**Background**
Owners of double-cab pickups have to climb onto the bed to reach cargo that has slid towards the cab. We want a cargo slide tray: a walled tray that rolls out over the open tailgate from a frame bolted to the bed. We make off-road accessories. We have laser cutting, punching, press brakes, turning, milling, tube bending, welding and powder coating, and regular suppliers for castings, extrusions, mouldings, rubber, springs, plating and standard parts.

**Goals**
- Travel of at least 750 mm.
- Carries 300 kg, spread evenly, fully out and without help from the tailgate.
- Locks in at least three positions, including closed and fully out. It holds the full load on a 20 degree slope, and closed under 0.8 g braking.
- One hand releases it with at most 60 N. The full tray rolls on the level with at most 150 N.
- No rattle when closed. Survives being shut, or pulled to its end, at 0.3 m/s fully loaded.
- Handholds at the rear take 400 N.
- At least eight lashing points a side for nets and light straps of 25 mm webbing, 100 N each.
- Two people can lift the tray out while the frame stays in the truck.

**Constraints**
- Bed 1500 mm long, with a tailgate opening 1300 mm wide. The wheel arches stand 1100 mm apart and begin 750 mm ahead of the tailgate. Cargo should use the width behind them.
- The floor is ribbed. It may be drilled for M10 bolts along two lines, 260 mm either side of the middle, give or take 20 mm.
- Deck, with its fixings, at most 100 mm above the bed.
- Complete mass at most 85 kg.
- Rain, dust and road salt.
- 1,000 a year. Works cost at most 450 euros, and tooling at most 5,000 euros.

# The design

**What an overhanging tray does to its wheels**

1. **Loads.** Cargo of 300 kg and about 50 kg of moving tray weigh 3.43 kN. A 20 degree slope pulls with 3.43 × sin 20° = 1.17 kN, and 0.8 g braking pushes with 2.7 kN. A stop at 0.3 m/s has to absorb 350 × 0.3² / 2 = 16 J.

2. **One stage, 860 mm of travel.** An intermediate pair of rails would give full extension, but two more sections like the base rails weigh about 12 kg and take the product past 85 kg. With one stage, two wheels stay at the rear of the frame and two travel with the front of the tray. Fully out they are 290.5 mm apart, and the load's centre hangs 296 mm behind the fixed pair. Each travelling wheel is pushed up with 3.43 × 296 / 290.5 / 2 = 1.75 kN, and each fixed wheel carries 3.5 kN. Another 90 mm of travel would nearly double the first figure.

**Fitting two tracks under a low deck**

3. **Channels side by side.** A track for a 52 mm wheel is 64 mm high: the wheel, 2 mm of play and two 5 mm flanges. Stacked, two tracks take 128 mm. So the rails open outward, the runners open inward, and they overlap. The deck's underside is then 83 mm above the bed.

4. **Ball bearings as wheels.** Bought telescopic slides would take much of the cost aim. Sealed 6205 bearings roll directly on the steel; their static rating is near 7.8 kN. The rail's lip takes 1.75 kN at 20.5 mm from the web's middle. Spread at 45 degrees over 41 mm, that is 210 MPa, so rails and runners are 5 mm S355.

5. **Side guides.** A sideways pull of 400 N on the bar puts 400 × 1224 / 186.5 = 2.6 kN on one guide. Four 6201 bearings, rated near 3.1 kN, lie flat on eccentric bushes that set 0.5 mm of play on the welded frames.

6. **Lifting the tray out.** The lips of rails and runners have gaps. With its two stop blocks removed, the tray rolls 110 mm further and rises through them. Four M8 screws, reached through holes in the deck, hold the stops.

**Locking and letting go**

7. **One pawl on the middle line.** Two side pins would need two linkages that engage together. Instead, a 20 mm tooth between two cheeks drops into a notched 5 mm bar at 0, 360, 610 and 860 mm of travel. It engages 10.5 mm. The pivot lies 2 mm below the bar's top, so to climb out the tooth would first have to push back the flank's upper edge. When the tray tips over the fixed wheels, that margin goes, and spring and friction hold the tooth.

8. **Release.** A bought handle whose push button travels 12 mm turns a rocker with arms of 27 and 21 mm, so the pull rod moves 9.3 mm. That turns the pawl 22.5 degrees, and the tooth clears the bar by 2.4 mm. The spring's 26 N in the rod is 20 N at the button, besides the handle's own spring.

9. **Ends of travel.** The stops meet two rubber buffers each way. Closed, the buffers stay squeezed by 0.5 mm; at 80 N/mm each they hold the tooth on its flank with 80 N, against rattle. Ahead of the closed notch a 14 mm horn backs the buffers under braking. Below that notch the cut-out for the crossmember leaves a neck 13 mm high: 2700 × 12.25 / 141 + 2700 / 65 = 276 MPa at most, against 355.

**Tray and frame**

10. **Deck.** It is 2.5 mm aluminium, about 9 kg. Steel of 2 mm would weigh 22 kg and bring the total to about 88 kg. The tread is embossed, but not under screws and trim, which need flat metal. Five folded bearers carry the deck. They pass 2 mm above the crossmembers' raised ends and at least 5 mm above the lock bar.

11. **Walls.** The plan follows the arches: 1040 mm wide in front and 1200 mm behind. A straight narrow deck would lose about 0.085 m². The walls are 2 mm steel with feet under the deck; outriggers carry the side walls.

12. **Pull bar.** A 25 × 3 mm tube spans 1200 mm. With 400 N at its middle it sees 400 × 1200 / 4 / 1022 = 117 MPa, against 235.

13. **Frame to bed.** Three crossmembers have slots for six M10 bolts. Slots 70 mm long cover the whole permitted band.

**Making it without dies**

- Rails, runners, crossmembers, bearers, outriggers, walls, fascia and trim: laser and press brake, then powder. The rails' and runners' guide holes lie near a bend and are drilled afterwards.
- Lock bar, latch plates, pawl cheeks, rocker, rocker lug and end plates: laser from plate. Pivot holes are reamed or tapped.
- Deck: punched and embossed on the turret.
- Bushes and spacers: turned from free-cutting steel, zinc plated.
- Stops, tooth and pull bar: sawn from stock. The closed tube gets a vent for welding and curing.
- Pull rod and spring: stainless wire.
- Bought: bearings, eccentrics, buffers, shims, angle joints, collar, handle and fasteners.

**Assembly**

1. Weld and coat the base frame, tray frame and pull bar; weld and plate the pawl.
2. Fit buffers, wheels and guides; set the guides.
3. Hang the pawl under the tray frame. Feed the rod through the bearers, spring and collar.
4. Fit side walls, fascia, front wall, deck and trim, then handle, rocker and pull bar. Adjust the rod.
5. Bolt the bare base to the bed, grease tooth and notches, lower the tray into the gaps and push it on.
6. Screw in the stops, try every lock position and shim the closing buffers.

**Check against the brief**

The model below still lacks the stronger steels for pull bar and tracks, stiffer buffers, a guard against rust for tracks and bearing rings, the sign beside the button and the latch's grease that are called for here. All but the grease hold up its release, and so do the costing and the sums still called for below.

- Travel: met, 860 mm.
- 300 kg fully out: to be tested. The worst place is the runner beside its lip gap, estimated at 270 MPa against 355.
- Lock positions: met, four. The two middle ones have 12 mm of play and no cushion; what a full tray caught there at 0.3 m/s does to tooth and bar must be worked out.
- Slope, 20 degrees: met. With the tray tipped the tooth still engages 8 mm, and 1.17 kN gives 29 MPa on the flank. At 610 mm with the tail down, tipping brings the pivot level with the bar's top; at a greased friction of 0.1 the tooth would climb only with the pivot 0.1 × 32 = 3.2 mm above it. Fully out with the tail down, the buffers carry the 1.17 kN instead, squeezed by about 7 mm.
- Braking, 0.8 g: to be tested. A steady 2.7 kN gives at most 276 MPa in the horn's neck, against 355, but at 80 N/mm it would squeeze the buffers by 2700 / 160 = 17 mm, and after 12 mm the tooth knocks on the horn. Stiffer buffers must be worked out, and the release effort with them.
- Release, 60 N: met with the tooth free. Shut, it is missed if the thumb squeezes against the grip on a dry flank, at an estimated 69 N; grease brings that to about 42 N. Tooth and notches must therefore be greased at assembly and in service, and how long the grease lasts in dust and rain is to be tested. Under full load the tooth's clearance may fall to 1.5 mm.
- Releasing on a slope: the user must first take the tray's weight, and nobody can hold the full tray's 1.17 kN. The buffers won't stop a loaded runaway, which gains up to 1170 × 0.86 = 1,000 J. A loaded tray may therefore be released only on the level, the usual rule for cargo slides, and a sign beside the button must say so.
- Rolling, 150 N: to be tested. The wheels carry 10.5 kN in all; at 1% resistance that is 105 N.
- Rattle: to be tested.
- 0.3 m/s stop: to be tested with the stiffer buffers, including the crossmember flanges behind the buffers. The present ones would give about 14 mm of their 20.
- Handholds, 400 N: the tube meets it; end plates and wall ears are to be tested sideways, and so is the grip on its 2 mm fascia under a pull. The bar is no step, and fully out it wags about 6 mm each way. Someone will stand on it all the same, and 1000 × 1200 / 4 / 1022 = 294 MPa is too much for it; with the tray full and out, each travelling wheel also takes 1000 × 985.5 / 290.5 / 2 = 1.7 kN more, the rails' lips see 210 × 3.45 / 1.75 = 414 MPa, and the runners beside their gaps up to 270 × 3.45 / 1.75 = 532 MPa, against 355. The tube must be of S355 and the tracks of S700MC, in the same sizes, and end plates and ears worked out for that load too.
- Lashing: number met, 11 slots a side; the load isn't fully shown. Pulled inward at its middle with 100 N, the 4.5 × 2 mm strip above each sees 100 × 30 / 8 / 3 = 125 MPa, against 235; ratchet straps are too much for it. The wall's foot, screwed down only every 270 to 294 mm, must still be worked out with every slot pulled.
- Lifting out: met, with about 50 kg between two people.
- Bed: met. Closed it is 1378 mm long; it is 1213 mm wide at the rear and 1060 mm over the front corner screws. It has narrowed fully 743 mm from its rear end, and the arches begin at 750 mm.
- Bolts: met, six on the given lines. The rails' rear ends must lie on the ribs or be packed, or the rear crossmember would yield.
- Deck height: met, 91 mm over the trim's screw heads.
- Mass: met, 75 kg. The stronger steels weigh the same.
- Weather: to be tested. Bearings are sealed and the frames are coated, but the bearings' outer rings are bare, the channels are open to grit and the coat will wear on the tracks. Plating or another guard against rust must be chosen for both.
- Cost and tooling: not costed, which must be done before release. Standard bearings, one stage, one track shape and no dies serve them. The embossed deck works against them, with an estimated 37 minutes on the turret and a sheet that may bow. Ready-rolled tread plate is the fallback.

design.py (build123d, millimetres) builds the pieces and their assembly, and ends with product, the parts list, where each made piece names the folder of its shop programs. Its other words: bodies: what moves as one, the first standing still; joins: how the copies of a body hold; joints: a tree, each at 0 in the pose drawn; after: joints that move first; holds_by: the pair that keeps a setting, or hand, or load; stops: copies that meet at the end of a range; loops: pins that close a linkage; couples: gears, screws, belts and cables; springs: their two ends; order: each copy with the way it comes from, and how far; show: about six seconds of the product at work; stands: false if it is held, hung or bolted down; mounted: what a wall, door or bench holds; along: threaded on before the wire is fixed; carries: the load of its use; yearly: how many are made in a year; spec: the ratings, loads, sizes and flows of such a product. Part 1 of 2:

FILE: design.py
"""Pull-out cargo tray for a pickup bed, drawn fully out. The cab is toward +y, the tailgate toward -y."""
from math import atan2, cos, degrees, hypot, radians, sin, sqrt, tan

from build123d import *

# Sheet, bent to an inner radius of one thickness but for the S355 rails and runners
WALL_T, FRAME_T, CROSS_T, RAIL_T, LATCH_T, DECK_T = 2, 3, 4, 5, 8, 2.5
RAIL_R = 9.5  # as tight as this gauge of S355 bends
M4_CLEAR, M6_CLEAR, M8_CLEAR, M10_CLEAR, M12_CLEAR = 4.5, 6.6, 9, 11, 12.5
M6_CLOSE, M8_CLOSE = 6.3, 8.4
M6_FLOAT = 10  # holes under the deck, over flange nuts: they take up 2 mm of the welded frame's error each way

# Tray in plan, over the outside of the walls
LENGTH, FRONT_X, REAR_X = 1270, 520, 600
FLARE_REAR_Y, FLARE_FRONT_Y = 420, 650
STROKE = 860

# Running gear
BEARING_BORE, BEARING_D, BEARING_W, BEARING_RING = 25, 52, 15, 33.6  # sealed ball bearing 6205-2RS
GUIDE_BORE, GUIDE_D, GUIDE_W, GUIDE_RING = 12, 32, 10, 18.4  # sealed ball bearing 6201-2RS
ROLL_PLAY, SIDE_PLAY = 2, 0.5
ECCENTRIC_AF, ECCENTRIC_T, THROW = 16, 4, 1  # each guide's bush is turned to set the side play on the welded frames
WASHER_T = 1.6
COLLAR_D, COLLAR_T, HEAD_BORE, HEAD_DEPTH = 31, 3, 19, 12  # axle bush
SEAT_LEN, SEAT_LEAD = BEARING_W - 0.3, 0.5  # short of the ring, so that the screw clamps it
RAIL_H = BEARING_D + ROLL_PLAY + 2 * RAIL_T
RAIL_X, RAIL_FOOT, RAIL_LIP, RAIL_LEN = 420, 46, 35, 1268
RUNNER_X, RUNNER_END = 466, 1228
RUNNER_TOP = 86  # the flange under the deck
LUG_W, LUG_OVER, LUG_R, LUG_RELIEF = 60, 18, 20, 10
DECK_Z = 83
SPACER_LEN = (RUNNER_X - RAIL_X - 2 * RAIL_T - BEARING_W) / 2
AXLE_Z = RAIL_T + BEARING_D / 2  # travelling axles above the floor, and fixed axles below the deck
GUIDE_X = RUNNER_X - RAIL_T - SIDE_PLAY - GUIDE_D / 2 - RAIL_X
GUIDE_Y = LUG_W + LUG_RELIEF + 13  # from the lug's end of the rail
LIFT_GAP = (115, 250)  # in the lips, from the same end: with its stops off, the tray is drawn on and lifted out here
RUN_OUT, RUN_OUT_ANGLE, RUN_OUT_R = 32, 30, 25  # at the gap's loaded end the lip's bend rises on a ramp from a round scallop

# Tray frame
STOP_X, STOP_W, STOP_D, STOP_H = 350, 30, 50, 55
STOP_SCREW_PITCH, STOP_TAP, STOP_DRILL, STOP_ACCESS_D = 30, 21, 26, 18  # M8, reached from above through the deck
BEARER_W, BEARER_H, BEARER_LAP = 67, 26, 20
BEARER_CHAMFER = 6  # the legs' ends pass over the fixed axles' screws
BELLY_H, BELLY_XS = 34, (240, 300)  # the legs are deeper between the crossmembers' raised ends
BEARER_YS = [103 + 273 * i for i in range(5)]
STOP_Y = BEARER_YS[-1]
BEARER_X = RUNNER_X - RUNNER_TOP
OUTRIGGER_W, OUTRIGGER_HS, OUTRIGGER_TIP = 36, (24, 32), 16
LEG_HOLE_Z = 65

# Base frame
CROSS_W, CROSS_LOW, CROSS_HIGH, CROSS_RAMP = 45, 20, 55, (303, 320)
CROSS_NICK_X, CROSS_NICK = -160, (8, 4)
BUFFER_D, BUFFER_LEN, BUFFER_STUD, BUFFER_Z = 30, 20, 20, 35
BUFFER_SQUEEZE = 0.5  # latched shut, with the tooth on the notch's rear flank, against rattle
LATCH_GAP = 0.5  # the tray is pushed this much further, and the tooth drops in freely
SHIM_T, SHIMS = 0.5, 3  # under each closing buffer; more or fewer set the squeeze
BED_SLOT_X, BED_SLOT_LEN = 260, 70  # for M10 cap screws with washers, fitted from above before the tray goes in
BASE_FRONT = STOP_Y + STOP_D / 2 + STROKE - LATCH_GAP - BUFFER_SQUEEZE + BUFFER_LEN + SHIMS * SHIM_T + CROSS_W
BASE_REAR = BASE_FRONT - RAIL_LEN
FRONT_CROSS_Y = BASE_FRONT - CROSS_W / 2
STOP_CROSS_Y = STOP_Y - STOP_D / 2 - BUFFER_LEN - CROSS_W / 2
FIXED_AXLE_Y, MOVING_AXLE_Y = BASE_REAR + LUG_W / 2, RUNNER_END - LUG_W / 2
LOCK_BAR_H, NOTCH_W, NOTCH_DEPTH = 44, 32, 11
LOCK_AT = (250, 500, STROKE)  # travel from fully out
OUT_PLAY = 3  # fully out, between the tooth and the step that holds it

# Walls
WALL_H, CORNER_LAP = 100, 25
WALL_FOOT, FRONT_FOOT = 45, 40  # flanges under the deck
WALL_Z = DECK_Z - WALL_T
WALL_END = LENGTH - 2 * WALL_T - 0.5
NOSE_H, NOSE_LEN, NOSE_R, NOSE_BLEND = 50, 150, 35, 60
WINDOW, WINDOW_Z = (75, 36, 20), 48  # base, height, slant
WINDOWS_AT = ((164, 308), (116,), (112, 282, 452))  # along the rear, flared and front facets
STRAP_W, STRAP_H, STRAP_R, STRAP_Z, STRAP_PITCH = 30, 15, 6, 88, 93
STRAPS_AT = ((185, 3), (75, 2), (76, 6))  # first slot and number on each facet
FRONT_WINDOW, FRONT_WINDOW_XS, FRONT_SILL = (72, 51, 31), (281, 420), 35
SLIT_W, SLITS = 7.5, [(240 - 34 * i, 86 - 17 * i, 56 + 29 * i) for i in range(3)]  # foot x, top z, tip x
CORNER_SCREW_Y, CORNER_SCREW_ZS = 1257, (41, 81)
RELIEF_W, RELIEF_R = 6, 2  # between the feet
EAR_END, EAR_R, TAB_W, TAB_TOP = 48, 30, 37, 74  # behind end plate and fascia

DECK_GAP = 2 * WALL_T + 0.5
TREAD_PITCH = 65
TREAD_L, TREAD_W, TREAD_H, TREAD_STEP = 40, 3, 1, 9
DECK_SCREW_PITCH = 290
NARROW_SCREW_X, NARROW_SCREW_YS = 505, (670, 940, 1210)
WIDE_SCREW_X, WIDE_SCREW_YS = 572, BEARER_YS[:2]
FRONT_SCREW_PITCH, FRONT_SCREW_Y = 160, 1255  # through the front wall's foot

# Rear end
TRIM_X, TRIM_W, TRIM_H = REAR_X - WALL_T - 1, 40, 12
TRIM_SCREWS = [(DECK_SCREW_PITCH * i, 20) for i in range(-2, 3)]
FASCIA_BOTTOM = 18
FASCIA_SCREW_X, FASCIA_SCREW_Z = 2 * DECK_SCREW_PITCH, 52
END_SCREW_Y, END_SCREW_ZS = 34, (45, 66)
END_FRONT_Y, END_H = 62, 66
BAR_D, BAR_WALL, BAR_Y, BAR_Z = 25, 3, -78, 42
BAR_X = REAR_X
VENT_X, VENT_D = BAR_X - 30, 4

# Push-button handle; its sizes are from its own middle, on the fascia. The button lies on the tray's middle line
BUTTON_X, BUTTON_D, BUTTON_OUT = 48, 17, 40
HANDLE_X, HANDLE_Z, HANDLE_L, HANDLE_H = -BUTTON_X, 49, 142, 46
BOSS_OUT, GRIP_ROOT_X, GRIP_OUT, GRIP_H = 32, -53, 37, 20
HANDLE_SCREW_XS, HANDLE_SCREW_DEPTH = (-57, 62), 10
BUTTON_LEN, BUTTON_TRAVEL, STEM_D, SPIGOT_D, PLUNGER_Y, PLUNGER_HEAD = 14, 12, 8, 14, 20, (12, 4)

# Latch. The button turns a rocker, the rocker pulls the rod, and the rod lifts a pawl that straddles the lock bar
PIVOT_Y, PIVOT_Z, PIVOT_D, PAWL_HUB = 1208, LOCK_BAR_H - 2, 16, 15  # level with the notch's flank, so that the load doesn't lift the tooth
PAWL_X, PAWL_GAP, PAWL_FLOAT = 29, 0.75, 2  # the inner face of each cheek; the float covers plate that is 0.9 over
JOURNAL_D, JOURNAL_LEN, JOURNAL_BORE = PIVOT_D - 0.3, LATCH_T + PAWL_FLOAT, 8.2
PIVOT_COLLAR_T, LOCK_WASHER_T = 4, 2.5
TOOTH_Y, TOOTH_W, TOOTH_H, TOOTH_ENGAGE = 1250, 20, 15, 10.5
TOOTH_Z = LOCK_BAR_H - TOOTH_ENGAGE + TOOTH_H / 2
EYE = (6, LEG_HOLE_Z - PIVOT_Z)
LATCH_PLATE_X = PAWL_X - PAWL_GAP  # outer face
BALL_D, BALL_STAND, BALL_THREAD, SOCKET_LEN, SOCKET_THREAD = 10, 11, 12.5, 25, 11.5  # angle joints DIN 71802, M6
ROD_X, ROD_D, ROD_THREAD, ROD_HOLE = -PAWL_X - LATCH_T - BALL_STAND, 6, 20, 8.4
ROCKER_ARM, ROCKER_HUB, FINGER_D, ROCKER_LUG_W = 27, 13, 12, 18
ROCKER_Y, ROCKER_Z = PLUNGER_Y + FINGER_D / 2 + BUTTON_TRAVEL / 2, LEG_HOLE_Z - BALL_STAND  # its pivot, on its top face
ROCKER_EYE = (ROD_X + ROCKER_ARM, 4)
FRONT_BALL_Y, REAR_BALL_Y = PIVOT_Y + EYE[0], ROCKER_Y + ROCKER_EYE[1]
ROD_START = REAR_BALL_Y + SOCKET_LEN - 8
ROD_LEN = FRONT_BALL_Y - SOCKET_LEN + 8 - ROD_START
SPRING_D, SPRING_WIRE, SPRING_COILS, SPRING_FREE, SPRING_FITTED = 12, 1.1, 10, 58, 42
SPRING_Y = BEARER_YS[3] + BEARER_W / 2

SIDES = (-1, 1)
X, Y, Z = Vector(1, 0, 0), Vector(0, 1, 0), Vector(0, 0, 1)
ON_FLOOR = (Align.CENTER, Align.CENTER, Align.MIN)
HANGING = (Align.CENTER, Align.CENTER, Align.MAX)
BEARER_SCREWS = [(DECK_SCREW_PITCH * i, y) for y in BEARER_YS[::2] for i in (-1, 0, 1)]
NARROW_SCREWS = [(s * NARROW_SCREW_X, y) for s in SIDES for y in NARROW_SCREW_YS]
WIDE_SCREWS = [(s * WIDE_SCREW_X, y) for s in SIDES for y in WIDE_SCREW_YS]
FRONT_SCREWS = [(FRONT_SCREW_PITCH * (i + 0.5), FRONT_SCREW_Y) for i in range(-3, 3)]
STOP_SCREWS = [(s * STOP_X, STOP_Y + k * STOP_SCREW_PITCH / 2) for s in SIDES for k in SIDES]
DECK_HOLES = BEARER_SCREWS + NARROW_SCREWS + WIDE_SCREWS + FRONT_SCREWS + TRIM_SCREWS


def span(u0, u1, v0, v1, mode=Mode.ADD):
    """A rectangle between limits, in the open sketch."""
    with Locations(((u0 + u1) / 2, (v0 + v1) / 2)):
        Rectangle(abs(u1 - u0), abs(v1 - v0), mode=mode)


def holes(d, *places):
    """Round holes in the open sketch."""
    with Locations(*places):
        Circle(d / 2)


def rounded(*corners):
    """A polygon from (u, v, corner radius)."""
    with BuildSketch() as shape:
        Polygon(*[c[:2] for c in corners], align=None)
        for u, v, radius in corners:
            if radius:
                fillet(shape.vertices().sort_by_distance((u, v, 0))[0], radius)
    return shape.sketch


def folded(t, r, *line):
    """Section of a sheet t thick that lies left of a line, with bends of inner radius r."""
    lefts = [Z.cross(Vector(b) - Vector(a)).normalized() for a, b in zip(line, line[1:])]
    face, back = [], []
    for point, a, b in zip(line, [lefts[0], *lefts], [*lefts, lefts[-1]]):
        turn, behind = a.cross(b).Z, Vector(point) + (a + b) * t / (1 + a.dot(b))
        radii = (0, 0) if a == b else (r + t, r) if turn > 0 else (r, r + t)
        face.append((*point, radii[0]))
        back.insert(0, (behind.X, behind.Y, radii[1]))
    return rounded(*face, *back)


def window(base, height, slant):
    """A slanted window about its middle."""
    u, lean, v = base / 2, height / 2 / tan(radians(slant)), height / 2
    return rounded((-u - lean, -v, 3), (u - lean, -v, 10), (u + lean, v, 3), (lean - u, v, 10))


# ---- Base frame and runners

def track(broad_flange, length):
    """A channel whose lip gives way to an axle lug at y = 0, and to the lift-out gap. Base rail and runner are this shape, face to face."""
    bend, ramp = Vector(RAIL_R + RAIL_T, LIFT_GAP[1], RAIL_H - RAIL_R - RAIL_T), radians(RUN_OUT_ANGLE)  # on the axis of the lip's bend
    root, axle = bend.Z - 1, DECK_Z - AXLE_Z
    start, end = LIFT_GAP[0] + RAIL_T, bend.Y - RUN_OUT_R * sin(ramp)  # the web runs on unbent between a relief and the scallop
    with BuildPart() as part:
        with BuildSketch(Plane.XZ):
            add(folded(RAIL_T, RAIL_R, (RAIL_LIP, RAIL_H), (0, RAIL_H), (0, 0), (broad_flange, 0)))
        extrude(amount=-length)
        with BuildSketch(Plane.YZ):
            span(0, LUG_W + LUG_RELIEF, root, RAIL_H)
            span(LIFT_GAP[0], end, root, RAIL_H)
            holes(LUG_RELIEF, (LUG_W + LUG_RELIEF / 2, root))
            holes(RAIL_T, (start - RAIL_T / 2, root))
        extrude(amount=RAIL_LIP, mode=Mode.SUBTRACT)
        with BuildSketch(Plane.YZ):
            add(rounded((0, root, 0), (LUG_W, root, 0), (LUG_W, axle + LUG_OVER, LUG_R), (0, axle + LUG_OVER, LUG_R)))
            add(rounded((start, root, 0), (end, root, 0), (end, RAIL_H - RAIL_T, 0), (start, RAIL_H - RAIL_T, 2)))
        extrude(amount=RAIL_T)
        with BuildSketch(Plane.YZ):
            holes(2 * RUN_OUT_R, (end, bend.Z + RUN_OUT_R * cos(ramp)))
            span(bend.Y, length, 0, 2 * RAIL_H, Mode.SUBTRACT)
        extrude(amount=RAIL_LIP, mode=Mode.SUBTRACT)
        # the ramp is straight in the blank, and winds round the bend
        above = Face.make_rect(2 * RAIL_LIP, RAIL_LIP, Plane(bend + Z * RAIL_LIP / 2, X, Y))
        add(Solid.extrude_linear_with_rotation(above, bend, Y * RUN_OUT, 90), mode=Mode.SUBTRACT)
        with Locations(Plane.YZ * Pos(LUG_W / 2, axle)):
            Hole(M12_CLEAR / 2)
        with Locations((GUIDE_X, GUIDE_Y, RAIL_H)):
            Hole(M8_CLOSE / 2, RAIL_T)
    return part.part


def make_right_rail():
    return track(RAIL_FOOT, RAIL_LEN)


def make_left_rail():
    return mirror(make_right_rail(), Plane.YZ)


def make_left_runner():
    return track(RUNNER_TOP, RUNNER_END - WALL_T)


def make_right_runner():
    return mirror(make_left_runner(), Plane.YZ)


def make_crossmember():
    """The raised ends carry the buffers and brace the rails' webs."""
    half, (foot, top) = CROSS_W / 2, CROSS_RAMP
    with BuildPart() as part:
        with BuildSketch(Plane.YZ):
            add(folded(CROSS_T, CROSS_T, (-half, CROSS_HIGH), (-half, 0), (half, 0), (half, CROSS_HIGH)))
        extrude(amount=RAIL_X, both=True)
        with BuildSketch(Plane.XZ):
            right = [(foot, CROSS_LOW, 12), (top, CROSS_HIGH, 8), (RAIL_X, CROSS_HIGH, 0), (RAIL_X, 2 * CROSS_HIGH, 0)]
            add(rounded(*right, *[(-u, v, r) for u, v, r in reversed(right)]))
        extrude(amount=half, both=True, mode=Mode.SUBTRACT)
        with BuildSketch(Plane.XZ):
            holes(M8_CLEAR, *[(s * STOP_X, BUFFER_Z) for s in SIDES])
            with Locations((CROSS_NICK_X, CROSS_LOW)):
                RectangleRounded(CROSS_NICK[0], 2 * CROSS_NICK[1], 1.5)
        extrude(amount=half, mode=Mode.SUBTRACT)
        with BuildSketch():
            with Locations(*[(s * BED_SLOT_X, 0) for s in SIDES]):
                SlotOverall(BED_SLOT_LEN, M10_CLEAR)
        extrude(amount=CROSS_T, mode=Mode.SUBTRACT)
    return part.part


def make_lock_bar():
    """Its origin is under the tooth, fully out. That notch is open to the rear, so that the buffers stop the tray and the tooth doesn't."""
    rear = STOP_CROSS_Y - CROSS_W / 2 - TOOTH_Y
    with BuildPart() as part:
        with BuildSketch(Plane.YZ):
            span(rear, BASE_FRONT - TOOTH_Y, 0, LOCK_BAR_H)
            with Locations(*[(y - TOOTH_Y, 0) for y in (STOP_CROSS_Y, FRONT_CROSS_Y)]):  # it stands on their flanges
                Rectangle(CROSS_W + 1, 2 * CROSS_LOW, mode=Mode.SUBTRACT)
            with Locations(*[(y - LATCH_GAP + (NOTCH_W - TOOTH_W) / 2, LOCK_BAR_H) for y in LOCK_AT]):
                RectangleRounded(NOTCH_W, 2 * NOTCH_DEPTH, 0.5, mode=Mode.SUBTRACT)
            with Locations((rear, LOCK_BAR_H)):
                RectangleRounded(2 * (TOOTH_W / 2 + OUT_PLAY - rear), 2 * NOTCH_DEPTH, 0.5, mode=Mode.SUBTRACT)
        extrude(amount=RAIL_T / 2, both=True)
    return part.part


def make_axle_bush():
    """The bearing sits on it; the screw's head is sunk in its collar end."""
    with BuildPart() as part:
        Cylinder(COLLAR_D / 2, COLLAR_T, align=HANGING)
        Cylinder(BEARING_BORE / 2, SEAT_LEN, align=ON_FLOOR)
        chamfer(part.edges().filter_by(GeomType.CIRCLE).sort_by(Axis.Z)[-1], SEAT_LEAD)
        with Locations(-Plane.XY.offset(-COLLAR_T)):
            CounterBoreHole(M12_CLEAR / 2, HEAD_BORE / 2, HEAD_DEPTH)
    return part.part


def make_axle_spacer():
    return ring(M12_CLEAR, COLLAR_D, SPACER_LEN)


# ---- Tray frame

def bearer(front):
    """An inverted channel. Its top lies flush between the runners, and its legs reach under their flanges."""
    half, end = BEARER_W / 2, BEARER_X + BEARER_LAP
    with BuildPart() as part:
        with BuildSketch(Plane.YZ):
            add(folded(FRAME_T, FRAME_T, (half, -BEARER_H if front else -BELLY_H), (half, 0), (-half, 0), (-half, -BELLY_H)))
        extrude(amount=BEARER_X, both=True)
        with BuildSketch(Plane.XZ):
            Polygon((BELLY_XS[0], -BELLY_H), (BEARER_X, -BELLY_H), (BEARER_X, -BEARER_H), (BELLY_XS[1], -BEARER_H), align=None)
            mirror(about=Plane.YZ)
        extrude(amount=half, both=True, mode=Mode.SUBTRACT)
        with BuildSketch(Plane.XZ.offset(-half), Plane.XZ.offset(half - FRAME_T)) as lap:
            span(BEARER_X, end, -BEARER_H, -2.5 * FRAME_T)
            span(BEARER_X + FRAME_T, end, -BEARER_H, -RAIL_T)
            chamfer(lap.vertices().sort_by_distance((end, -BEARER_H, 0))[0], BEARER_CHAMFER)
            mirror(about=Plane.YZ)
        extrude(amount=FRAME_T)
        with Locations(Plane.XZ.offset(half) * Pos(ROD_X, LEG_HOLE_Z - DECK_Z)):
            Hole(ROD_HOLE / 2, FRAME_T if front else BEARER_W)
        with GridLocations(DECK_SCREW_PITCH, 0, 3, 1):
            Hole(M6_FLOAT / 2)
        if front:
            with GridLocations(2 * STOP_X, STOP_SCREW_PITCH, 2, 2):
                Hole(M8_CLOSE / 2)
    return part.part


def make_bearer():
    return bearer(False)


def make_front_bearer():
    """It carries the stops; its front leg is shallow, over the pawl."""
    return bearer(True)


def outrigger(screw_x, height):
    """Its legs are welded to a runner's web and its top to the runner's bend; its tongue carries the wall's foot and the deck's edge."""
    half, reach, bend = OUTRIGGER_W / 2, screw_x - RUNNER_X, RAIL_R + RAIL_T
    legs, tongue = reach - 12, OUTRIGGER_W - 4.5 * FRAME_T
    with BuildPart() as part:
        with BuildSketch(Plane.YZ):
            add(folded(FRAME_T, FRAME_T, (half, -height), (half, 0), (-half, 0), (-half, -height)))
        extrude(amount=legs)
        with BuildSketch(Plane.XZ):
            Polygon((legs / 2, -height), (legs, -height), (legs, -OUTRIGGER_TIP), align=None)
        extrude(amount=half, both=True, mode=Mode.SUBTRACT)
        with BuildSketch():
            span(sqrt(bend ** 2 - (bend - WALL_T - FRAME_T) ** 2) - bend, reach, -tongue / 2, tongue / 2)
            holes(tongue, (reach, 0))
        extrude(amount=-FRAME_T)
        with Locations((reach, 0)):
            Hole(M6_FLOAT / 2)
    return part.part


def make_short_outrigger():
    return outrigger(NARROW_SCREW_X, OUTRIGGER_HS[0])


def make_long_outrigger():
    return outrigger(WIDE_SCREW_X, OUTRIGGER_HS[1])


def make_stop():
    """A solid block, screwed up under the front bearer's top. It meets a buffer at each end of the stroke."""
    with BuildPart() as part:
        Box(STOP_W, STOP_D, STOP_H, align=HANGING)
        with GridLocations(0, STOP_SCREW_PITCH, 1, 2):
            Hole(6.8 / 2, STOP_DRILL)
            Hole(8 / 2, STOP_TAP)  # M8
    return part.part

# ---- Walls, deck and rear end

def make_right_wall():
    """Its origin is on the tray's middle line, at the rear end, level with the underside of its foot."""
    plan = [(REAR_X, 0), (REAR_X, FLARE_REAR_Y), (FRONT_X, FLARE_FRONT_Y), (FRONT_X, WALL_END)]
    facets = [Plane(a, Vector(b) - Vector(a), (b[1] - a[1], a[0] - b[0], 0)) for a, b in zip(plan, plan[1:])]
    lengths = [hypot(b[0] - a[0], b[1] - a[1]) for a, b in zip(plan, plan[1:])]
    flare = degrees(atan2(REAR_X - FRONT_X, FLARE_FRONT_Y - FLARE_REAR_Y))
    root, relief = 2.25 * WALL_T + RELIEF_R, RELIEF_W / 2
    tab_end, ear_bottom, step = 3.5 * WALL_T, FASCIA_BOTTOM - WALL_Z, TAB_TOP - WALL_Z + relief
    with BuildPart() as part:
        with BuildSketch(Plane.XY.offset(root)):
            add(folded(WALL_T, WALL_T, *plan))
        extrude(amount=WALL_H - root)
        # a foot under each facet, mitred where two close on each other
        for facet, start, end in zip(facets, (EAR_END + RELIEF_W, relief, relief), (lengths[0] - relief, lengths[1] - relief, lengths[2])):
            with BuildSketch(Plane(facet.origin + facet.x_dir * start, facet.z_dir, -facet.x_dir)):
                add(folded(WALL_T, WALL_T, (-WALL_FOOT, 0), (0, 0), (0, root)))
            extrude(amount=start - end)
        with Locations(Location(plan[1], flare / 2)):
            Box(4 * WALL_FOOT, 4, 2 * WALL_T, mode=Mode.SUBTRACT)
        # the ear takes the pull bar's loads in the wall's own plane; its tab carries the fascia
        with BuildSketch(facets[0]):
            add(rounded((0, root, 0), (0, step, 0), (tab_end, step, 0), (tab_end, ear_bottom, 0), (EAR_END, ear_bottom, EAR_R), (EAR_END, root, 0)))
        extrude(amount=-WALL_T)
        with BuildSketch(Plane.XY.offset(ear_bottom)):
            add(folded(WALL_T, WALL_T, (REAR_X - TAB_W, WALL_T), (REAR_X, WALL_T), (REAR_X, tab_end)))
        extrude(amount=TAB_TOP - FASCIA_BOTTOM)
        fillet([e for e in part.edges() if abs(e.center().Z - root) + abs(e.length - WALL_T) < 1e-3], RELIEF_R)
        with BuildSketch(facets[0]):
            add(rounded((0, 2 * root, 0), (0, NOSE_H, NOSE_R), (NOSE_LEN, WALL_H, NOSE_BLEND), (2 * NOSE_LEN, WALL_H, 0), (2 * NOSE_LEN, 2 * WALL_H, 0), (-10, 2 * WALL_H, 0), (-10, 2 * root, 0)))
        extrude(amount=-WALL_T, mode=Mode.SUBTRACT)
        for facet, windows, (first, count) in zip(facets, WINDOWS_AT, STRAPS_AT):
            with BuildSketch(facet):
                with Locations(*[(u, WINDOW_Z) for u in windows]):
                    add(window(*WINDOW))
                with Locations(*[(first + i * STRAP_PITCH, STRAP_Z) for i in range(count)]):
                    RectangleRounded(STRAP_W, STRAP_H, STRAP_R)
            extrude(amount=-WALL_T, mode=Mode.SUBTRACT)
        with Locations(*[(x, y, WALL_T) for x, y in NARROW_SCREWS + WIDE_SCREWS if x > 0]):
            Hole(M6_FLOAT / 2, WALL_T)
        with Locations(*[Plane.YZ.offset(REAR_X) * Pos(END_SCREW_Y, z - WALL_Z) for z in END_SCREW_ZS]):
            Hole(M6_CLOSE / 2, WALL_T)
        with Locations(*[Plane.YZ.offset(FRONT_X) * Pos(CORNER_SCREW_Y, z) for z in CORNER_SCREW_ZS],
                       Plane.XZ.offset(-WALL_T) * Pos(FASCIA_SCREW_X, FASCIA_SCREW_Z - WALL_Z)):
            Hole(M6_CLEAR / 2, WALL_T)
    return part.part


def make_left_wall():
    return mirror(make_right_wall(), Plane.YZ)


def make_front_wall():
    x, foot_x, root = FRONT_X + WALL_T, FRONT_X - WALL_FOOT - 5, 2.5 * WALL_T
    run = 1 / tan(radians(FRONT_WINDOW[2]))
    with BuildPart() as part:
        with BuildSketch():
            add(folded(WALL_T, WALL_T, (x, -CORNER_LAP), (x, 0), (-x, 0), (-x, -CORNER_LAP)))
        extrude(amount=WALL_H)
        with BuildSketch(Plane.XZ):
            span(-foot_x - 3, 0, 0, root)
            with Locations(*[(-u, FRONT_SILL + FRONT_WINDOW[1] / 2) for u in FRONT_WINDOW_XS]):
                add(window(*FRONT_WINDOW))
            for foot, top, tip in SLITS:
                knee, wide = (top - FRONT_SILL) * run - foot, 2 * SLIT_W
                add(rounded((-foot, FRONT_SILL, 1), (wide - foot, FRONT_SILL, 3), (knee + wide - SLIT_W * run, top - SLIT_W, 3),
                            (-tip - SLIT_W * run, top - SLIT_W, 3), (-tip, top, 1), (knee, top, 3)))
            mirror(about=Plane.YZ)
        extrude(amount=WALL_T, mode=Mode.SUBTRACT)
        with BuildSketch(Plane.YZ):
            add(folded(WALL_T, WALL_T, (-FRONT_FOOT, 0), (0, 0), (0, root)))
        extrude(amount=foot_x, both=True)
        with Locations(*[Plane.YZ * Pos(CORNER_SCREW_Y - LENGTH, z) for z in CORNER_SCREW_ZS]):
            Hole(M6_CLEAR / 2)
        with Locations(*[(u, y - LENGTH, WALL_T) for u, y in FRONT_SCREWS]):
            Hole(M6_FLOAT / 2, WALL_T)
    return part.part


def deck_outline():
    right = [(REAR_X - DECK_GAP, WALL_T), (REAR_X - DECK_GAP, FLARE_REAR_Y - 1), (FRONT_X - DECK_GAP, FLARE_FRONT_Y - 1), (FRONT_X - DECK_GAP, LENGTH - DECK_GAP)]
    return right + [(-x, y) for x, y in reversed(right)]


def tread():
    """The pattern's square cells as (x, y, angle, middles of the bars). Bars keep off edges, trim and screw heads."""
    def flat_at(x, y):
        flare = min(max((y - FLARE_REAR_Y) / (FLARE_FRONT_Y - FLARE_REAR_Y), 0), 1)
        edge = REAR_X - flare * (REAR_X - FRONT_X) - DECK_GAP
        return abs(x) < edge - 8 and TRIM_W + 3 < y < LENGTH - DECK_GAP - 8 and all(hypot(x - u, y - v) > room for u, v, room in screws)

    screws = [(*at, 11) for at in DECK_HOLES] + [(*at, STOP_ACCESS_D / 2 + 7) for at in STOP_SCREWS]
    half = TREAD_PITCH / 2
    columns, rows = int(REAR_X / half) + 1, int(LENGTH / half) + 2
    for j in range(rows):
        for i in range(-columns, columns + 1):
            if (i + j) % 2 == 0:
                angle = -45 if j % 2 else 45
                c, s = cos(radians(angle)), sin(radians(angle))
                bars = [(i * half - k * TREAD_STEP * s, j * half + k * TREAD_STEP * c) for k in range(-2, 3)]
                yield i * half, j * half, angle, [(x, y) for x, y in bars if all(flat_at(x + k * c * TREAD_L / 8, y + k * s * TREAD_L / 8) for k in range(-4, 5))]


def make_deck():
    with BuildPart() as plate:
        with BuildSketch():
            Polygon(*deck_outline(), align=None)
        extrude(amount=DECK_T)
        with Locations(*DECK_HOLES):
            Hole(M6_CLEAR / 2)
        with Locations(*STOP_SCREWS):
            Hole(STOP_ACCESS_D / 2)
    with BuildPart() as bar:
        with BuildSketch():
            Rectangle(TREAD_L + 2 * TREAD_H, TREAD_W + 2 * TREAD_H)
        extrude(amount=TREAD_H, taper=45)
    # the bars are set into both faces of the plate, cell by cell
    underside, *skin, _ = plate.faces().sort_by(Axis.Z)
    foot, *hump = bar.faces().sort_by(Axis.Z)
    foot, hump, cell = foot.outer_wire(), Shell(hump), TREAD_PITCH / 2 ** 0.5
    for x, y, angle, bars in tread():
        places = [Location(at, angle) for at in bars]
        if patch := underside & Face.make_rect(cell, cell, Plane(Location((x, y), 45))):
            flats = [Face(f.outer_wire(), [*f.inner_wires(), *[foot.moved(p) for p in places]]) for f in patch.faces()]
            tile = Compound([*flats, *[hump.moved(p) for p in places]])
            skin += [tile, tile.moved(Pos(Z=DECK_T))]
    return Solid(Shell(skin))


def make_trim():
    """The angle over the deck's rear edge. Its origin is on the deck's top, at that edge."""
    with BuildPart() as part:
        with BuildSketch(Plane.YZ):
            add(folded(WALL_T, WALL_T, (TRIM_W, WALL_T), (-WALL_T, WALL_T), (-WALL_T, WALL_T - TRIM_H)))
        extrude(amount=TRIM_X, both=True)
        with Locations(*TRIM_SCREWS):
            Hole(M6_CLEAR / 2)
    return part.part


def make_fascia():
    """Its origin is on the floor, under the middle of its outer face."""
    with BuildPart() as part:
        with BuildSketch(Plane.YZ):
            add(folded(WALL_T, WALL_T, (TRIM_W, DECK_Z), (0, DECK_Z), (0, FASCIA_BOTTOM)))
        extrude(amount=TRIM_X, both=True)
        with Locations(*[(s * (RUNNER_X - RUNNER_TOP / 2), 0, DECK_Z) for s in SIDES]):
            Box(RUNNER_TOP + RELIEF_W, 2 * TRIM_W, 5 * WALL_T, mode=Mode.SUBTRACT)  # for the runners' ends
        with BuildSketch(Plane.XZ):
            holes(M6_CLEAR, *[(s * FASCIA_SCREW_X, FASCIA_SCREW_Z) for s in SIDES])
            holes(M4_CLEAR, *[(HANDLE_X + x, HANDLE_Z) for x in HANDLE_SCREW_XS])
            holes(SPIGOT_D + 1, (0, HANDLE_Z))
        extrude(amount=-WALL_T, mode=Mode.SUBTRACT)
        with Locations(*[(x, y, DECK_Z) for x, y in TRIM_SCREWS]):
            Hole(M6_CLEAR / 2)
    return part.part


def make_end_plate():
    """Its origin is on the pull bar's axis."""
    nose, top, front = BAR_D / 2 + 2, WALL_Z - 0.5 - BAR_Z, END_FRONT_Y - BAR_Y
    with BuildPart() as part:
        with BuildSketch(Plane.YZ):
            add(rounded((-nose, 2 - nose, 10), (-BAR_Y + 20, top - END_H, 60), (front, top - END_H + 24, 35), (front, top, 5), (-BAR_Y - 8, top, 60), (-nose, nose - 3, 10)))
        extrude(amount=FRAME_T / 2, both=True)
        with Locations(*[Plane.YZ * Pos(END_SCREW_Y - BAR_Y, z - BAR_Z) for z in END_SCREW_ZS]):
            Hole(M6_CLOSE / 2)
    return part.part


def make_pull_bar():
    with BuildPart() as part:
        with BuildSketch(Plane.YZ):
            Circle(BAR_D / 2)
            Circle(BAR_D / 2 - BAR_WALL, mode=Mode.SUBTRACT)
        extrude(amount=BAR_X, both=True)
        with Locations((VENT_X, 0, 0)):
            Cylinder(VENT_D / 2, BAR_D, align=HANGING, mode=Mode.SUBTRACT)
    return part.part


# ---- Latch

def make_latch_plate():
    """Its origin is on the pawl's pivot. Two of them tie the two front bearers together and take the locking load."""
    rear, step, front = BEARER_YS[3] + BEARER_W / 2 - PIVOT_Y, BEARER_YS[4] - BEARER_W / 2 - PIVOT_Y, BEARER_YS[4] + BEARER_W / 2 - PIVOT_Y
    belly, under, top = DECK_Z - BELLY_H - PIVOT_Z, DECK_Z - BEARER_H - PIVOT_Z, DECK_Z - 2 * FRAME_T - PIVOT_Z
    with BuildPart() as part:
        with BuildSketch(Plane.YZ):
            add(rounded((rear, belly, 0), (step, -PAWL_HUB, 50), (front, -PAWL_HUB, 10), (front, under, 0), (-PAWL_HUB, under, 10),
                        (-2 * PAWL_HUB, belly, 10), (step, belly, 0), (step, top, 0), (rear, top, 0)))
        extrude(amount=-LATCH_T)
        with Locations(Plane.YZ):
            Hole(8 / 2)  # M8
    return part.part


def make_pawl():
    """One of two cheeks, a bell crank about its pivot: the rod pulls the eye back, and the arm lifts the tooth."""
    tip, top, (eye_y, eye_z) = TOOTH_Y + TOOTH_W / 2 + 6 - PIVOT_Y, TOOTH_Z + TOOTH_H / 2 + 5 - PIVOT_Z, EYE
    with BuildPart() as part:
        with BuildSketch(Plane.YZ):
            add(rounded((-PAWL_HUB, -PAWL_HUB, 14), (tip, -PAWL_HUB, 5), (tip, top, 5), (31, top, 4), (24, 4, 4), (eye_y + 8, 4, 4),
                        (eye_y + 8, eye_z + 8, 7), (eye_y - 8, eye_z + 8, 7), (-PAWL_HUB, 5, 15)))
        extrude(amount=-LATCH_T)
        with Locations(Plane.YZ):
            Hole(PIVOT_D / 2)
        with Locations(Plane.YZ * Pos(*EYE)):
            Hole(ROD_D / 2)  # M6
    return part.part


def make_pawl_tooth():
    """It is welded between the cheeks."""
    with BuildPart() as part:
        Box(2 * PAWL_X, TOOTH_W, TOOTH_H)
    return part.part


def make_rocker():
    """A lever about its pivot: the button's plunger pushes the finger forward, and the eye pulls the rod back."""
    left, right, tip, hub = ROCKER_EYE[0] - 8, ROCKER_ARM + FINGER_D / 2, PLUNGER_Y - ROCKER_Y, ROCKER_HUB
    with BuildPart() as part:
        with BuildSketch():
            add(rounded((left, -4, 5), (-hub / 2, -hub, 12), (hub / 2, -hub, 10), (hub + 4, -2, 3), (right - FINGER_D, -2, 2),
                        (right - FINGER_D, tip + FINGER_D / 2, 0), (right, tip + FINGER_D / 2, 0), (right, hub, 12), (left, hub, 7)))
            holes(FINGER_D, (ROCKER_ARM, tip + FINGER_D / 2))
        extrude(amount=-LATCH_T)
        Hole(PIVOT_D / 2)
        with Locations(ROCKER_EYE):
            Hole(ROD_D / 2)  # M6
    return part.part


def make_rocker_lug():
    """Its origin is on the rocker's pivot. It is welded to the rear bearer's leg."""
    with BuildPart() as part:
        with BuildSketch():
            span(-ROCKER_LUG_W / 2, ROCKER_LUG_W / 2, 0, BEARER_YS[0] - BEARER_W / 2 - ROCKER_Y)
            Circle(ROCKER_LUG_W / 2)
        extrude(amount=LATCH_T)
        Hole(8 / 2)  # M8
    return part.part


def make_pivot_bush():
    """Clamped to a latch plate or the rocker's lug; pawl and rocker turn on it with end float."""
    with BuildPart() as part:
        Cylinder(COLLAR_D / 2, PIVOT_COLLAR_T, align=HANGING)
        Cylinder(JOURNAL_D / 2, JOURNAL_LEN, align=ON_FLOOR)
        Hole(JOURNAL_BORE / 2)
    return part.part


def make_rod():
    with BuildPart() as part:
        Cylinder(ROD_D / 2, ROD_LEN, align=ON_FLOOR)
    return part.part


def make_spring():
    return ring(SPRING_D - 2 * SPRING_WIRE, SPRING_D, SPRING_FITTED)


# ---- Bought parts

def make_handle_housing():
    """One casting: an oval plinth with a finger bowl, and a fixed grip that arches from a pedestal to the button's boss."""
    root, end = GRIP_ROOT_X, BUTTON_X - 4
    with BuildPart() as grip:
        with BuildSketch():
            with BuildLine():
                outer = Spline((root - 8, -10), (root + 9, -28), (-10, -GRIP_OUT), (end, 0.5 - BOSS_OUT))
                inner = Spline((root + 9, -10), (root + 18, -20), (-10, 11 - GRIP_OUT), (end, 11 - BOSS_OUT))
                Line(outer @ 0, inner @ 0)
                Line(outer @ 1, inner @ 1)
            make_face()
        extrude(amount=GRIP_H / 2, both=True)
        fillet(grip.edges().filter_by(GeomType.BSPLINE), 4)
    with BuildPart() as part:
        for out, less in ((0, 0), (5, 2), (12, 10)):
            with BuildSketch(Plane.XZ.offset(out)):
                SlotOverall(HANDLE_L - less, HANDLE_H - less)
        loft(ruled=True)
        for x0, x1, d, out in ((-BUTTON_X, root + 9, GRIP_H + 1, 23), (BUTTON_X, BUTTON_X, BUTTON_D + 6, BOSS_OUT)):
            for x, across, at in ((x0, HANDLE_H - 6, 6), (x1, d, out)):
                with BuildSketch(Plane.XZ.offset(at)):
                    holes(across, (x, 0))
            loft()
        with BuildSketch(Plane.XZ.offset(2)):
            with Locations((-4, 0)):
                RectangleRounded(72, HANDLE_H - 14, 6)
        extrude(amount=BOSS_OUT, mode=Mode.SUBTRACT)
        add(grip.part)
        with BuildSketch(Plane.XZ):
            holes(SPIGOT_D, (BUTTON_X, 0))
        extrude(amount=PLUNGER_HEAD[1] - PLUNGER_Y)
        with Locations(Plane.XZ.offset(BUTTON_OUT) * Pos(BUTTON_X, 0)):
            CounterBoreHole(STEM_D / 2 + 0.1, BUTTON_D / 2 + 0.1, BUTTON_LEN + BUTTON_TRAVEL)
        with BuildSketch(Plane.XZ):
            holes(4, *[(x, 0) for x in HANDLE_SCREW_XS])  # M4
        extrude(amount=HANDLE_SCREW_DEPTH, mode=Mode.SUBTRACT)
    return part.part


def make_handle_button():
    """A plain button with a rim, and its plunger, which points to -z; z = 0 is the fascia's face."""
    with BuildPart() as part:
        with Locations((0, 0, BUTTON_OUT)):
            Cylinder(BUTTON_D / 2, BUTTON_LEN, align=HANGING)
            fillet(part.edges().sort_by(Axis.Z)[-1], 1)
            Cylinder(STEM_D / 2, BUTTON_OUT + PLUNGER_Y, align=HANGING)
            Hole(BUTTON_D / 2 - 2, 0.5)
        with Locations((0, 0, -PLUNGER_Y)):
            Cylinder(PLUNGER_HEAD[0] / 2, PLUNGER_HEAD[1], align=ON_FLOOR)
    return part.part


def make_eccentric():
    """About its screw. The bearing's seat and the hexagon lie THROW toward +x."""
    with BuildPart() as part:
        with BuildSketch():
            with Locations((THROW, 0)):
                RegularPolygon(ECCENTRIC_AF / 2, 6, major_radius=False)
        extrude(amount=ECCENTRIC_T)
        with Locations((THROW, 0, ECCENTRIC_T)):
            Cylinder(GUIDE_BORE / 2, GUIDE_W - 0.3, align=ON_FLOOR)
        Hole(JOURNAL_BORE / 2)
    return part.part


def make_ball_stud():
    """About the ball's middle; the thread points to -z."""
    with BuildPart() as part:
        Sphere(BALL_D / 2)
        Cylinder(2.5, BALL_STAND, align=HANGING)
        with BuildSketch(Plane.XY.offset(-BALL_STAND)):
            RegularPolygon(4, 6, major_radius=False)
        extrude(amount=2.5)
        with Locations((0, 0, -BALL_STAND)):
            Cylinder(ROD_D / 2, BALL_THREAD, align=HANGING)
    return part.part


def make_ball_socket():
    """About the ball's middle; the tapped shank points to +z, the stud leaves along +x."""
    with BuildPart() as part:
        Sphere(BALL_D / 2 + 2.4)
        Cylinder(5, SOCKET_LEN, align=ON_FLOOR)
        Sphere(BALL_D / 2 + 0.05, mode=Mode.SUBTRACT)
        with Locations(Plane.YZ):
            Cylinder(4.2, BALL_D, align=ON_FLOOR, mode=Mode.SUBTRACT)
        with Locations((0, 0, SOCKET_LEN)):
            Hole(ROD_D / 2, SOCKET_THREAD)
    return part.part


def make_buffer():
    with BuildPart() as part:
        Cylinder(BUFFER_D / 2, BUFFER_LEN, align=ON_FLOOR)
        fillet(part.edges().sort_by(Axis.Z)[-1], 2)
        Cylinder(8 / 2, BUFFER_STUD, align=HANGING)
    return part.part


def make_inner_ring():
    with BuildPart() as part:
        add(ring(BEARING_BORE, BEARING_RING, BEARING_W))
        chamfer(part.edges().filter_by(GeomType.CIRCLE).group_by(SortBy.RADIUS)[0], 0.6)
    return part.part


def make_collar():
    with BuildPart() as part:
        add(ring(ROD_D + 0.04, 12, 8))
        with Locations(Plane.YZ * Pos(0, 4)):
            Cylinder(4 / 2, 8, align=ON_FLOOR, mode=Mode.SUBTRACT)
    return part.part


def make_flange_nut():
    with BuildPart() as part:
        add(nut(6, 10, 6.5, 9.1))
        Cylinder(14.2 / 2, 1.1, align=ON_FLOOR)
        Hole(6 / 2)
    return part.part


def ring(bore, outside, length):
    with BuildPart() as part:
        Cylinder(outside / 2, length, align=ON_FLOOR)
        Hole(bore / 2)
    return part.part


def screw(d, length, head_d, head_h, key, button=False):
    """A socket screw; with no head, a set screw."""
    with BuildPart() as part:
        Cylinder(d / 2, length, align=HANGING)
        if head_h:
            Cylinder(head_d / 2, head_h, align=ON_FLOOR)
            fillet(part.edges().sort_by(Axis.Z)[-1], 0.85 * head_h if button else d / 10)
        with BuildSketch(Plane.XY.offset(head_h)):
            RegularPolygon(key / 2, 6, major_radius=False)
        extrude(amount=-0.6 * (head_h or key), mode=Mode.SUBTRACT)
    return part.part


def bolt(d, length, flats, head_h):
    with BuildPart() as part:
        with BuildSketch():
            RegularPolygon(flats / 2, 6, major_radius=False)
        extrude(amount=head_h)
        Cylinder(d / 2, length, align=HANGING)
    return part.part


def nut(d, flats, hex_h, height):
    with BuildPart() as part:
        with BuildSketch():
            RegularPolygon(flats / 2, 6, major_radius=False)
        extrude(amount=hex_h)
        Cylinder(0.47 * flats, height, align=ON_FLOOR)
        Hole(d / 2)
    return part.part


def facing(at, way):
    """The place of a round piece whose own z points that way."""
    return Plane(at, z_dir=way).location


DECK_TOP = DECK_Z + DECK_T

# On the far face of the web or flange that carries each bearing, pointing away from it: two fixed, two travelling
AXLES = [(Vector(s * RAIL_X, FIXED_AXLE_Y, DECK_Z - AXLE_Z), -s * X) for s in SIDES] + [(Vector(s * RUNNER_X, MOVING_AXLE_Y, AXLE_Z), s * X) for s in SIDES]
GUIDES = [(Vector(s * (RAIL_X + GUIDE_X), BASE_REAR + GUIDE_Y, RAIL_H), Z) for s in SIDES] + [(Vector(s * (RUNNER_X - GUIDE_X), RUNNER_END - GUIDE_Y, DECK_Z - RAIL_H), -Z) for s in SIDES]
BEARING_AT = RAIL_T + SPACER_LEN + BEARING_W
THROWS = [-Y, -Y, Y, Y]  # each eccentric at the middle of its range
GUIDE_SEATS = [(at + throw * THROW - way * (RAIL_T + ECCENTRIC_T), -way) for (at, way), throw in zip(GUIDES, THROWS)]
# On the flange's face, with the thickness of the shims there: two closing buffers, two for fully out
BUFFERS = [(Vector(s * STOP_X, y, BUFFER_Z) + way * CROSS_W / 2, way, packed)
           for y, way, packed in ((FRONT_CROSS_Y, -Y, SHIMS * SHIM_T), (STOP_CROSS_Y, Y, 0)) for s in SIDES]
# M6 screws: under the head, the way the head looks, and the thickness clamped
CORNER_FIX = [(Vector(s * (FRONT_X - WALL_T), CORNER_SCREW_Y, WALL_Z + z), -s * X, 2 * WALL_T) for s in SIDES for z in CORNER_SCREW_ZS]
FASCIA_FIX = [(Vector(s * FASCIA_SCREW_X, 0, FASCIA_SCREW_Z), -Y, 2 * WALL_T) for s in SIDES]
DECK_FIX = [(Vector(*at, DECK_TOP), Z, DECK_T + FRAME_T) for at in BEARER_SCREWS]
DECK_FIX += [(Vector(*at, DECK_TOP), Z, DECK_T + WALL_T + FRAME_T) for at in NARROW_SCREWS + WIDE_SCREWS]
DECK_FIX += [(Vector(*at, DECK_TOP), Z, DECK_T + WALL_T) for at in FRONT_SCREWS]
DECK_FIX += [(Vector(*at, DECK_TOP + WALL_T), Z, DECK_T + 2 * WALL_T) for at in TRIM_SCREWS]
END_FIX = [(Vector(s * (BAR_X + FRAME_T), END_SCREW_Y, z), s * X, FRAME_T + WALL_T) for s in SIDES for z in END_SCREW_ZS]
PIVOT, ROCKER, HANDLE = Vector(0, PIVOT_Y, PIVOT_Z), Vector(-ROCKER_ARM, ROCKER_Y, ROCKER_Z), Vector(HANDLE_X, 0, HANDLE_Z)
# Pivot bushes: the face that each is clamped to, and the way it looks
PIVOTS = [(PIVOT + s * X * LATCH_PLATE_X, s * X) for s in SIDES] + [(ROCKER + Z * PAWL_GAP, -Z)]


def on_rod(y):
    return Vector(ROD_X, y, LEG_HOLE_Z)


if __name__ == "__main__":
    crossmember, plain_bearer, end_plate, stop, buffer = make_crossmember(), make_bearer(), make_end_plate(), make_stop(), make_buffer()
    short_outrigger, long_outrigger, flange_nut, shim = make_short_outrigger(), make_long_outrigger(), make_flange_nut(), ring(M8_CLOSE, BUFFER_D, SHIM_T)
    axle_bush, axle_spacer, eccentric, washer = make_axle_bush(), make_axle_spacer(), make_eccentric(), ring(M8_CLOSE, 16, WASHER_T)
    latch_plate, pawl, pivot_bush, lock_washer = make_latch_plate(), make_pawl(), make_pivot_bush(), ring(8.7, 13.5, LOCK_WASHER_T)
    ball_stud, ball_socket = make_ball_stud(), make_ball_socket()
    bearing_inner, bearing_outer = make_inner_ring(), ring(BEARING_RING + 0.6, BEARING_D, BEARING_W)
    guide_inner, guide_outer = ring(GUIDE_BORE, GUIDE_RING, GUIDE_W), ring(GUIDE_RING + 0.6, GUIDE_D, GUIDE_W)
    m4x10, m12x40, m8x25 = screw(4, 10, 7.6, 2.2, 2.5, True), screw(12, 40, 18, 12, 10), bolt(8, 25, 13, 5.3)
    m6x12, m6x16, m6x20 = [screw(6, length, 10.5, 3.3, 4, True) for length in (12, 16, 20)]
    m8x20, m8x35 = [screw(8, length, 14, 4.4, 5, True) for length in (20, 35)]
    m6, m8, m12, m6_thin = nut(6, 10, 5.2, 7), nut(8, 13, 6.8, 9.2), nut(12, 18, 10.8, 14.4), nut(6, 10, 3, 3)
    assembly = Compound(children=[
        Location((-RAIL_X, BASE_REAR, 0)) * make_left_rail(),  # Left rail-1
        Location((RAIL_X, BASE_REAR, 0)) * make_right_rail(),  # Right rail-1
        *[Location((0, y, 0), turn) * crossmember for y, turn in ((FRONT_CROSS_Y, 0), (STOP_CROSS_Y, 180), (FIXED_AXLE_Y, 0))],  # Crossmember
        Location((0, TOOTH_Y, 0)) * make_lock_bar(),  # Lock bar-1
        *[facing(at + way * k * SHIM_T, way) * shim for k in range(SHIMS) for at, way, packed in BUFFERS if packed],  # Buffer shim
        *[facing(at + way * packed, way) * buffer for at, way, packed in BUFFERS],  # Buffer
        *[facing(at - way * CROSS_T, -way) * m8 for at, way, packed in BUFFERS],  # Buffer nut
        Location((-RUNNER_X, RUNNER_END, DECK_Z), (180, 0, 0)) * make_left_runner(),  # Left runner-1
        Location((RUNNER_X, RUNNER_END, DECK_Z), (180, 0, 0)) * make_right_runner(),  # Right runner-1
        *[Location((0, y, DECK_Z)) * plain_bearer for y in BEARER_YS[:4]],  # Bearer
        Location((0, BEARER_YS[4], DECK_Z)) * make_front_bearer(),  # Front bearer-1
        *[Location((s * RUNNER_X, y, WALL_Z), 90 - s * 90) * short_outrigger for s in SIDES for y in NARROW_SCREW_YS],  # Short outrigger
        *[Location((s * RUNNER_X, y, WALL_Z), 90 - s * 90) * long_outrigger for s in SIDES for y in WIDE_SCREW_YS],  # Long outrigger
        *[Location(PIVOT + X * x) * latch_plate for x in (LATCH_T - LATCH_PLATE_X, LATCH_PLATE_X)],  # Latch plate
        Location(PIVOTS[2][0]) * make_rocker_lug(),  # Rocker lug-1
        *[facing(at - way * BEARING_AT, way) * axle_bush for at, way in AXLES],  # Axle bush
        *[facing(at - way * BEARING_AT, way) * bearing_inner for at, way in AXLES],  # Load bearing inner ring
        *[facing(at - way * BEARING_AT, way) * bearing_outer for at, way in AXLES],  # Load bearing outer ring
        *[facing(at - way * RAIL_T, -way) * axle_spacer for at, way in AXLES],  # Axle spacer
        *[facing(at - way * (BEARING_AT + COLLAR_T - HEAD_DEPTH), -way) * m12x40 for at, way in AXLES],  # Axle screw
        *[facing(at, way) * m12 for at, way in AXLES],  # Axle nut
        *[facing(at, way) * m8x35 for at, way in GUIDES],  # Guide screw
        *[Plane(at - way * RAIL_T, throw, -way).location * eccentric for (at, way), throw in zip(GUIDES, THROWS)],  # Guide eccentric
        *[facing(at, way) * guide_inner for at, way in GUIDE_SEATS],  # Guide bearing inner ring
        *[facing(at, way) * guide_outer for at, way in GUIDE_SEATS],  # Guide bearing outer ring
        *[facing(at - way * (RAIL_T + ECCENTRIC_T + GUIDE_W), -way) * washer for at, way in GUIDES],  # Guide washer
        *[facing(at - way * (RAIL_T + ECCENTRIC_T + GUIDE_W + WASHER_T), -way) * m8 for at, way in GUIDES],  # Guide nut
        *[Location((s * STOP_X, STOP_Y, DECK_Z - FRAME_T)) * stop for s in SIDES],  # Stop
        *[Location((*at, DECK_Z)) * m8x20 for at in STOP_SCREWS],  # Stop bolt
        *[Location(PIVOT + X * x) * pawl for x in (-PAWL_X, PAWL_X + LATCH_T)],  # Pawl
        Location((0, TOOTH_Y, TOOTH_Z)) * make_pawl_tooth(),  # Pawl tooth-1
        Location(ROCKER) * make_rocker(),  # Rocker-1
        *[facing(at + way * JOURNAL_LEN, -way) * pivot_bush for at, way in PIVOTS],  # Pivot bush
        *[facing(at + way * (JOURNAL_LEN + PIVOT_COLLAR_T), way) * lock_washer for at, way in PIVOTS],  # Lock washer
        *[facing(at + way * (JOURNAL_LEN + PIVOT_COLLAR_T + LOCK_WASHER_T), way) * m8x25 for at, way in PIVOTS],  # Pivot bolt
        facing(on_rod(FRONT_BALL_Y), -X) * ball_stud,  # Angle joint stud-1
        facing(on_rod(REAR_BALL_Y), Z) * ball_stud,  # Angle joint stud-2
        Plane(on_rod(FRONT_BALL_Y), X, -Y).location * ball_socket,  # Angle joint socket-1
        Plane(on_rod(REAR_BALL_Y), -Z, Y).location * ball_socket,  # Angle joint socket-2
        facing(on_rod(ROD_START), Y) * make_rod(),  # Pull rod-1
        facing(on_rod(FRONT_BALL_Y - SOCKET_LEN), -Y) * m6_thin,  # Rod nut-1
        facing(on_rod(REAR_BALL_Y + SOCKET_LEN), Y) * m6_thin,  # Rod nut-2
        facing(on_rod(SPRING_Y), Y) * make_spring(),  # Spring-1
        Plane(on_rod(SPRING_Y + SPRING_FITTED), -Z, Y).location * make_collar(),  # Collar-1
        facing(on_rod(SPRING_Y + SPRING_FITTED + 4) - Z * (ROD_D / 2 + 5), -Z) * screw(4, 5, 0, 0, 2),  # Collar screw-1
        Location((0, 0, WALL_Z)) * make_left_wall(),  # Left wall-1
        Location((0, 0, WALL_Z)) * make_right_wall(),  # Right wall-1
        Location((0, LENGTH, WALL_Z)) * make_front_wall(),  # Front wall-1
        Location((0, 0, DECK_Z)) * make_deck(),  # Deck-1
        Location((0, 0, DECK_TOP)) * make_trim(),  # Edge trim-1
        Location((0, 0, 0)) * make_fascia(),  # Fascia-1
        Location(HANDLE) * make_handle_housing(),  # Handle housing-1
        facing(HANDLE + X * BUTTON_X, -Y) * make_handle_button(),  # Handle button-1
        *[facing(HANDLE + (x, WALL_T, 0), Y) * m4x10 for x in HANDLE_SCREW_XS],  # Handle screw
        *[Location((s * (BAR_X + FRAME_T / 2), BAR_Y, BAR_Z)) * end_plate for s in SIDES],  # End plate
        Location((0, BAR_Y, BAR_Z)) * make_pull_bar(),  # Pull bar-1
        *[facing(at, way) * m6x12 for at, way, grip in CORNER_FIX + FASCIA_FIX],  # Wall screw
        *[facing(at - way * grip, -way) * m6 for at, way, grip in CORNER_FIX + FASCIA_FIX],  # Wall nut
        *[facing(at, way) * m6x20 for at, way, grip in DECK_FIX],  # Deck screw
        *[facing(at - way * grip, -way) * flange_nut for at, way, grip in DECK_FIX],  # Deck nut
        *[facing(at, way) * m6x16 for at, way, grip in END_FIX],  # End plate screw
        *[facing(at - way * grip, -way) * m6 for at, way, grip in END_FIX],  # End plate nut
    ])


def each(name, *numbers):
    return [f"{name}-{n}" for n in numbers]


def every(name, count):
    return each(name, *range(1, count + 1))
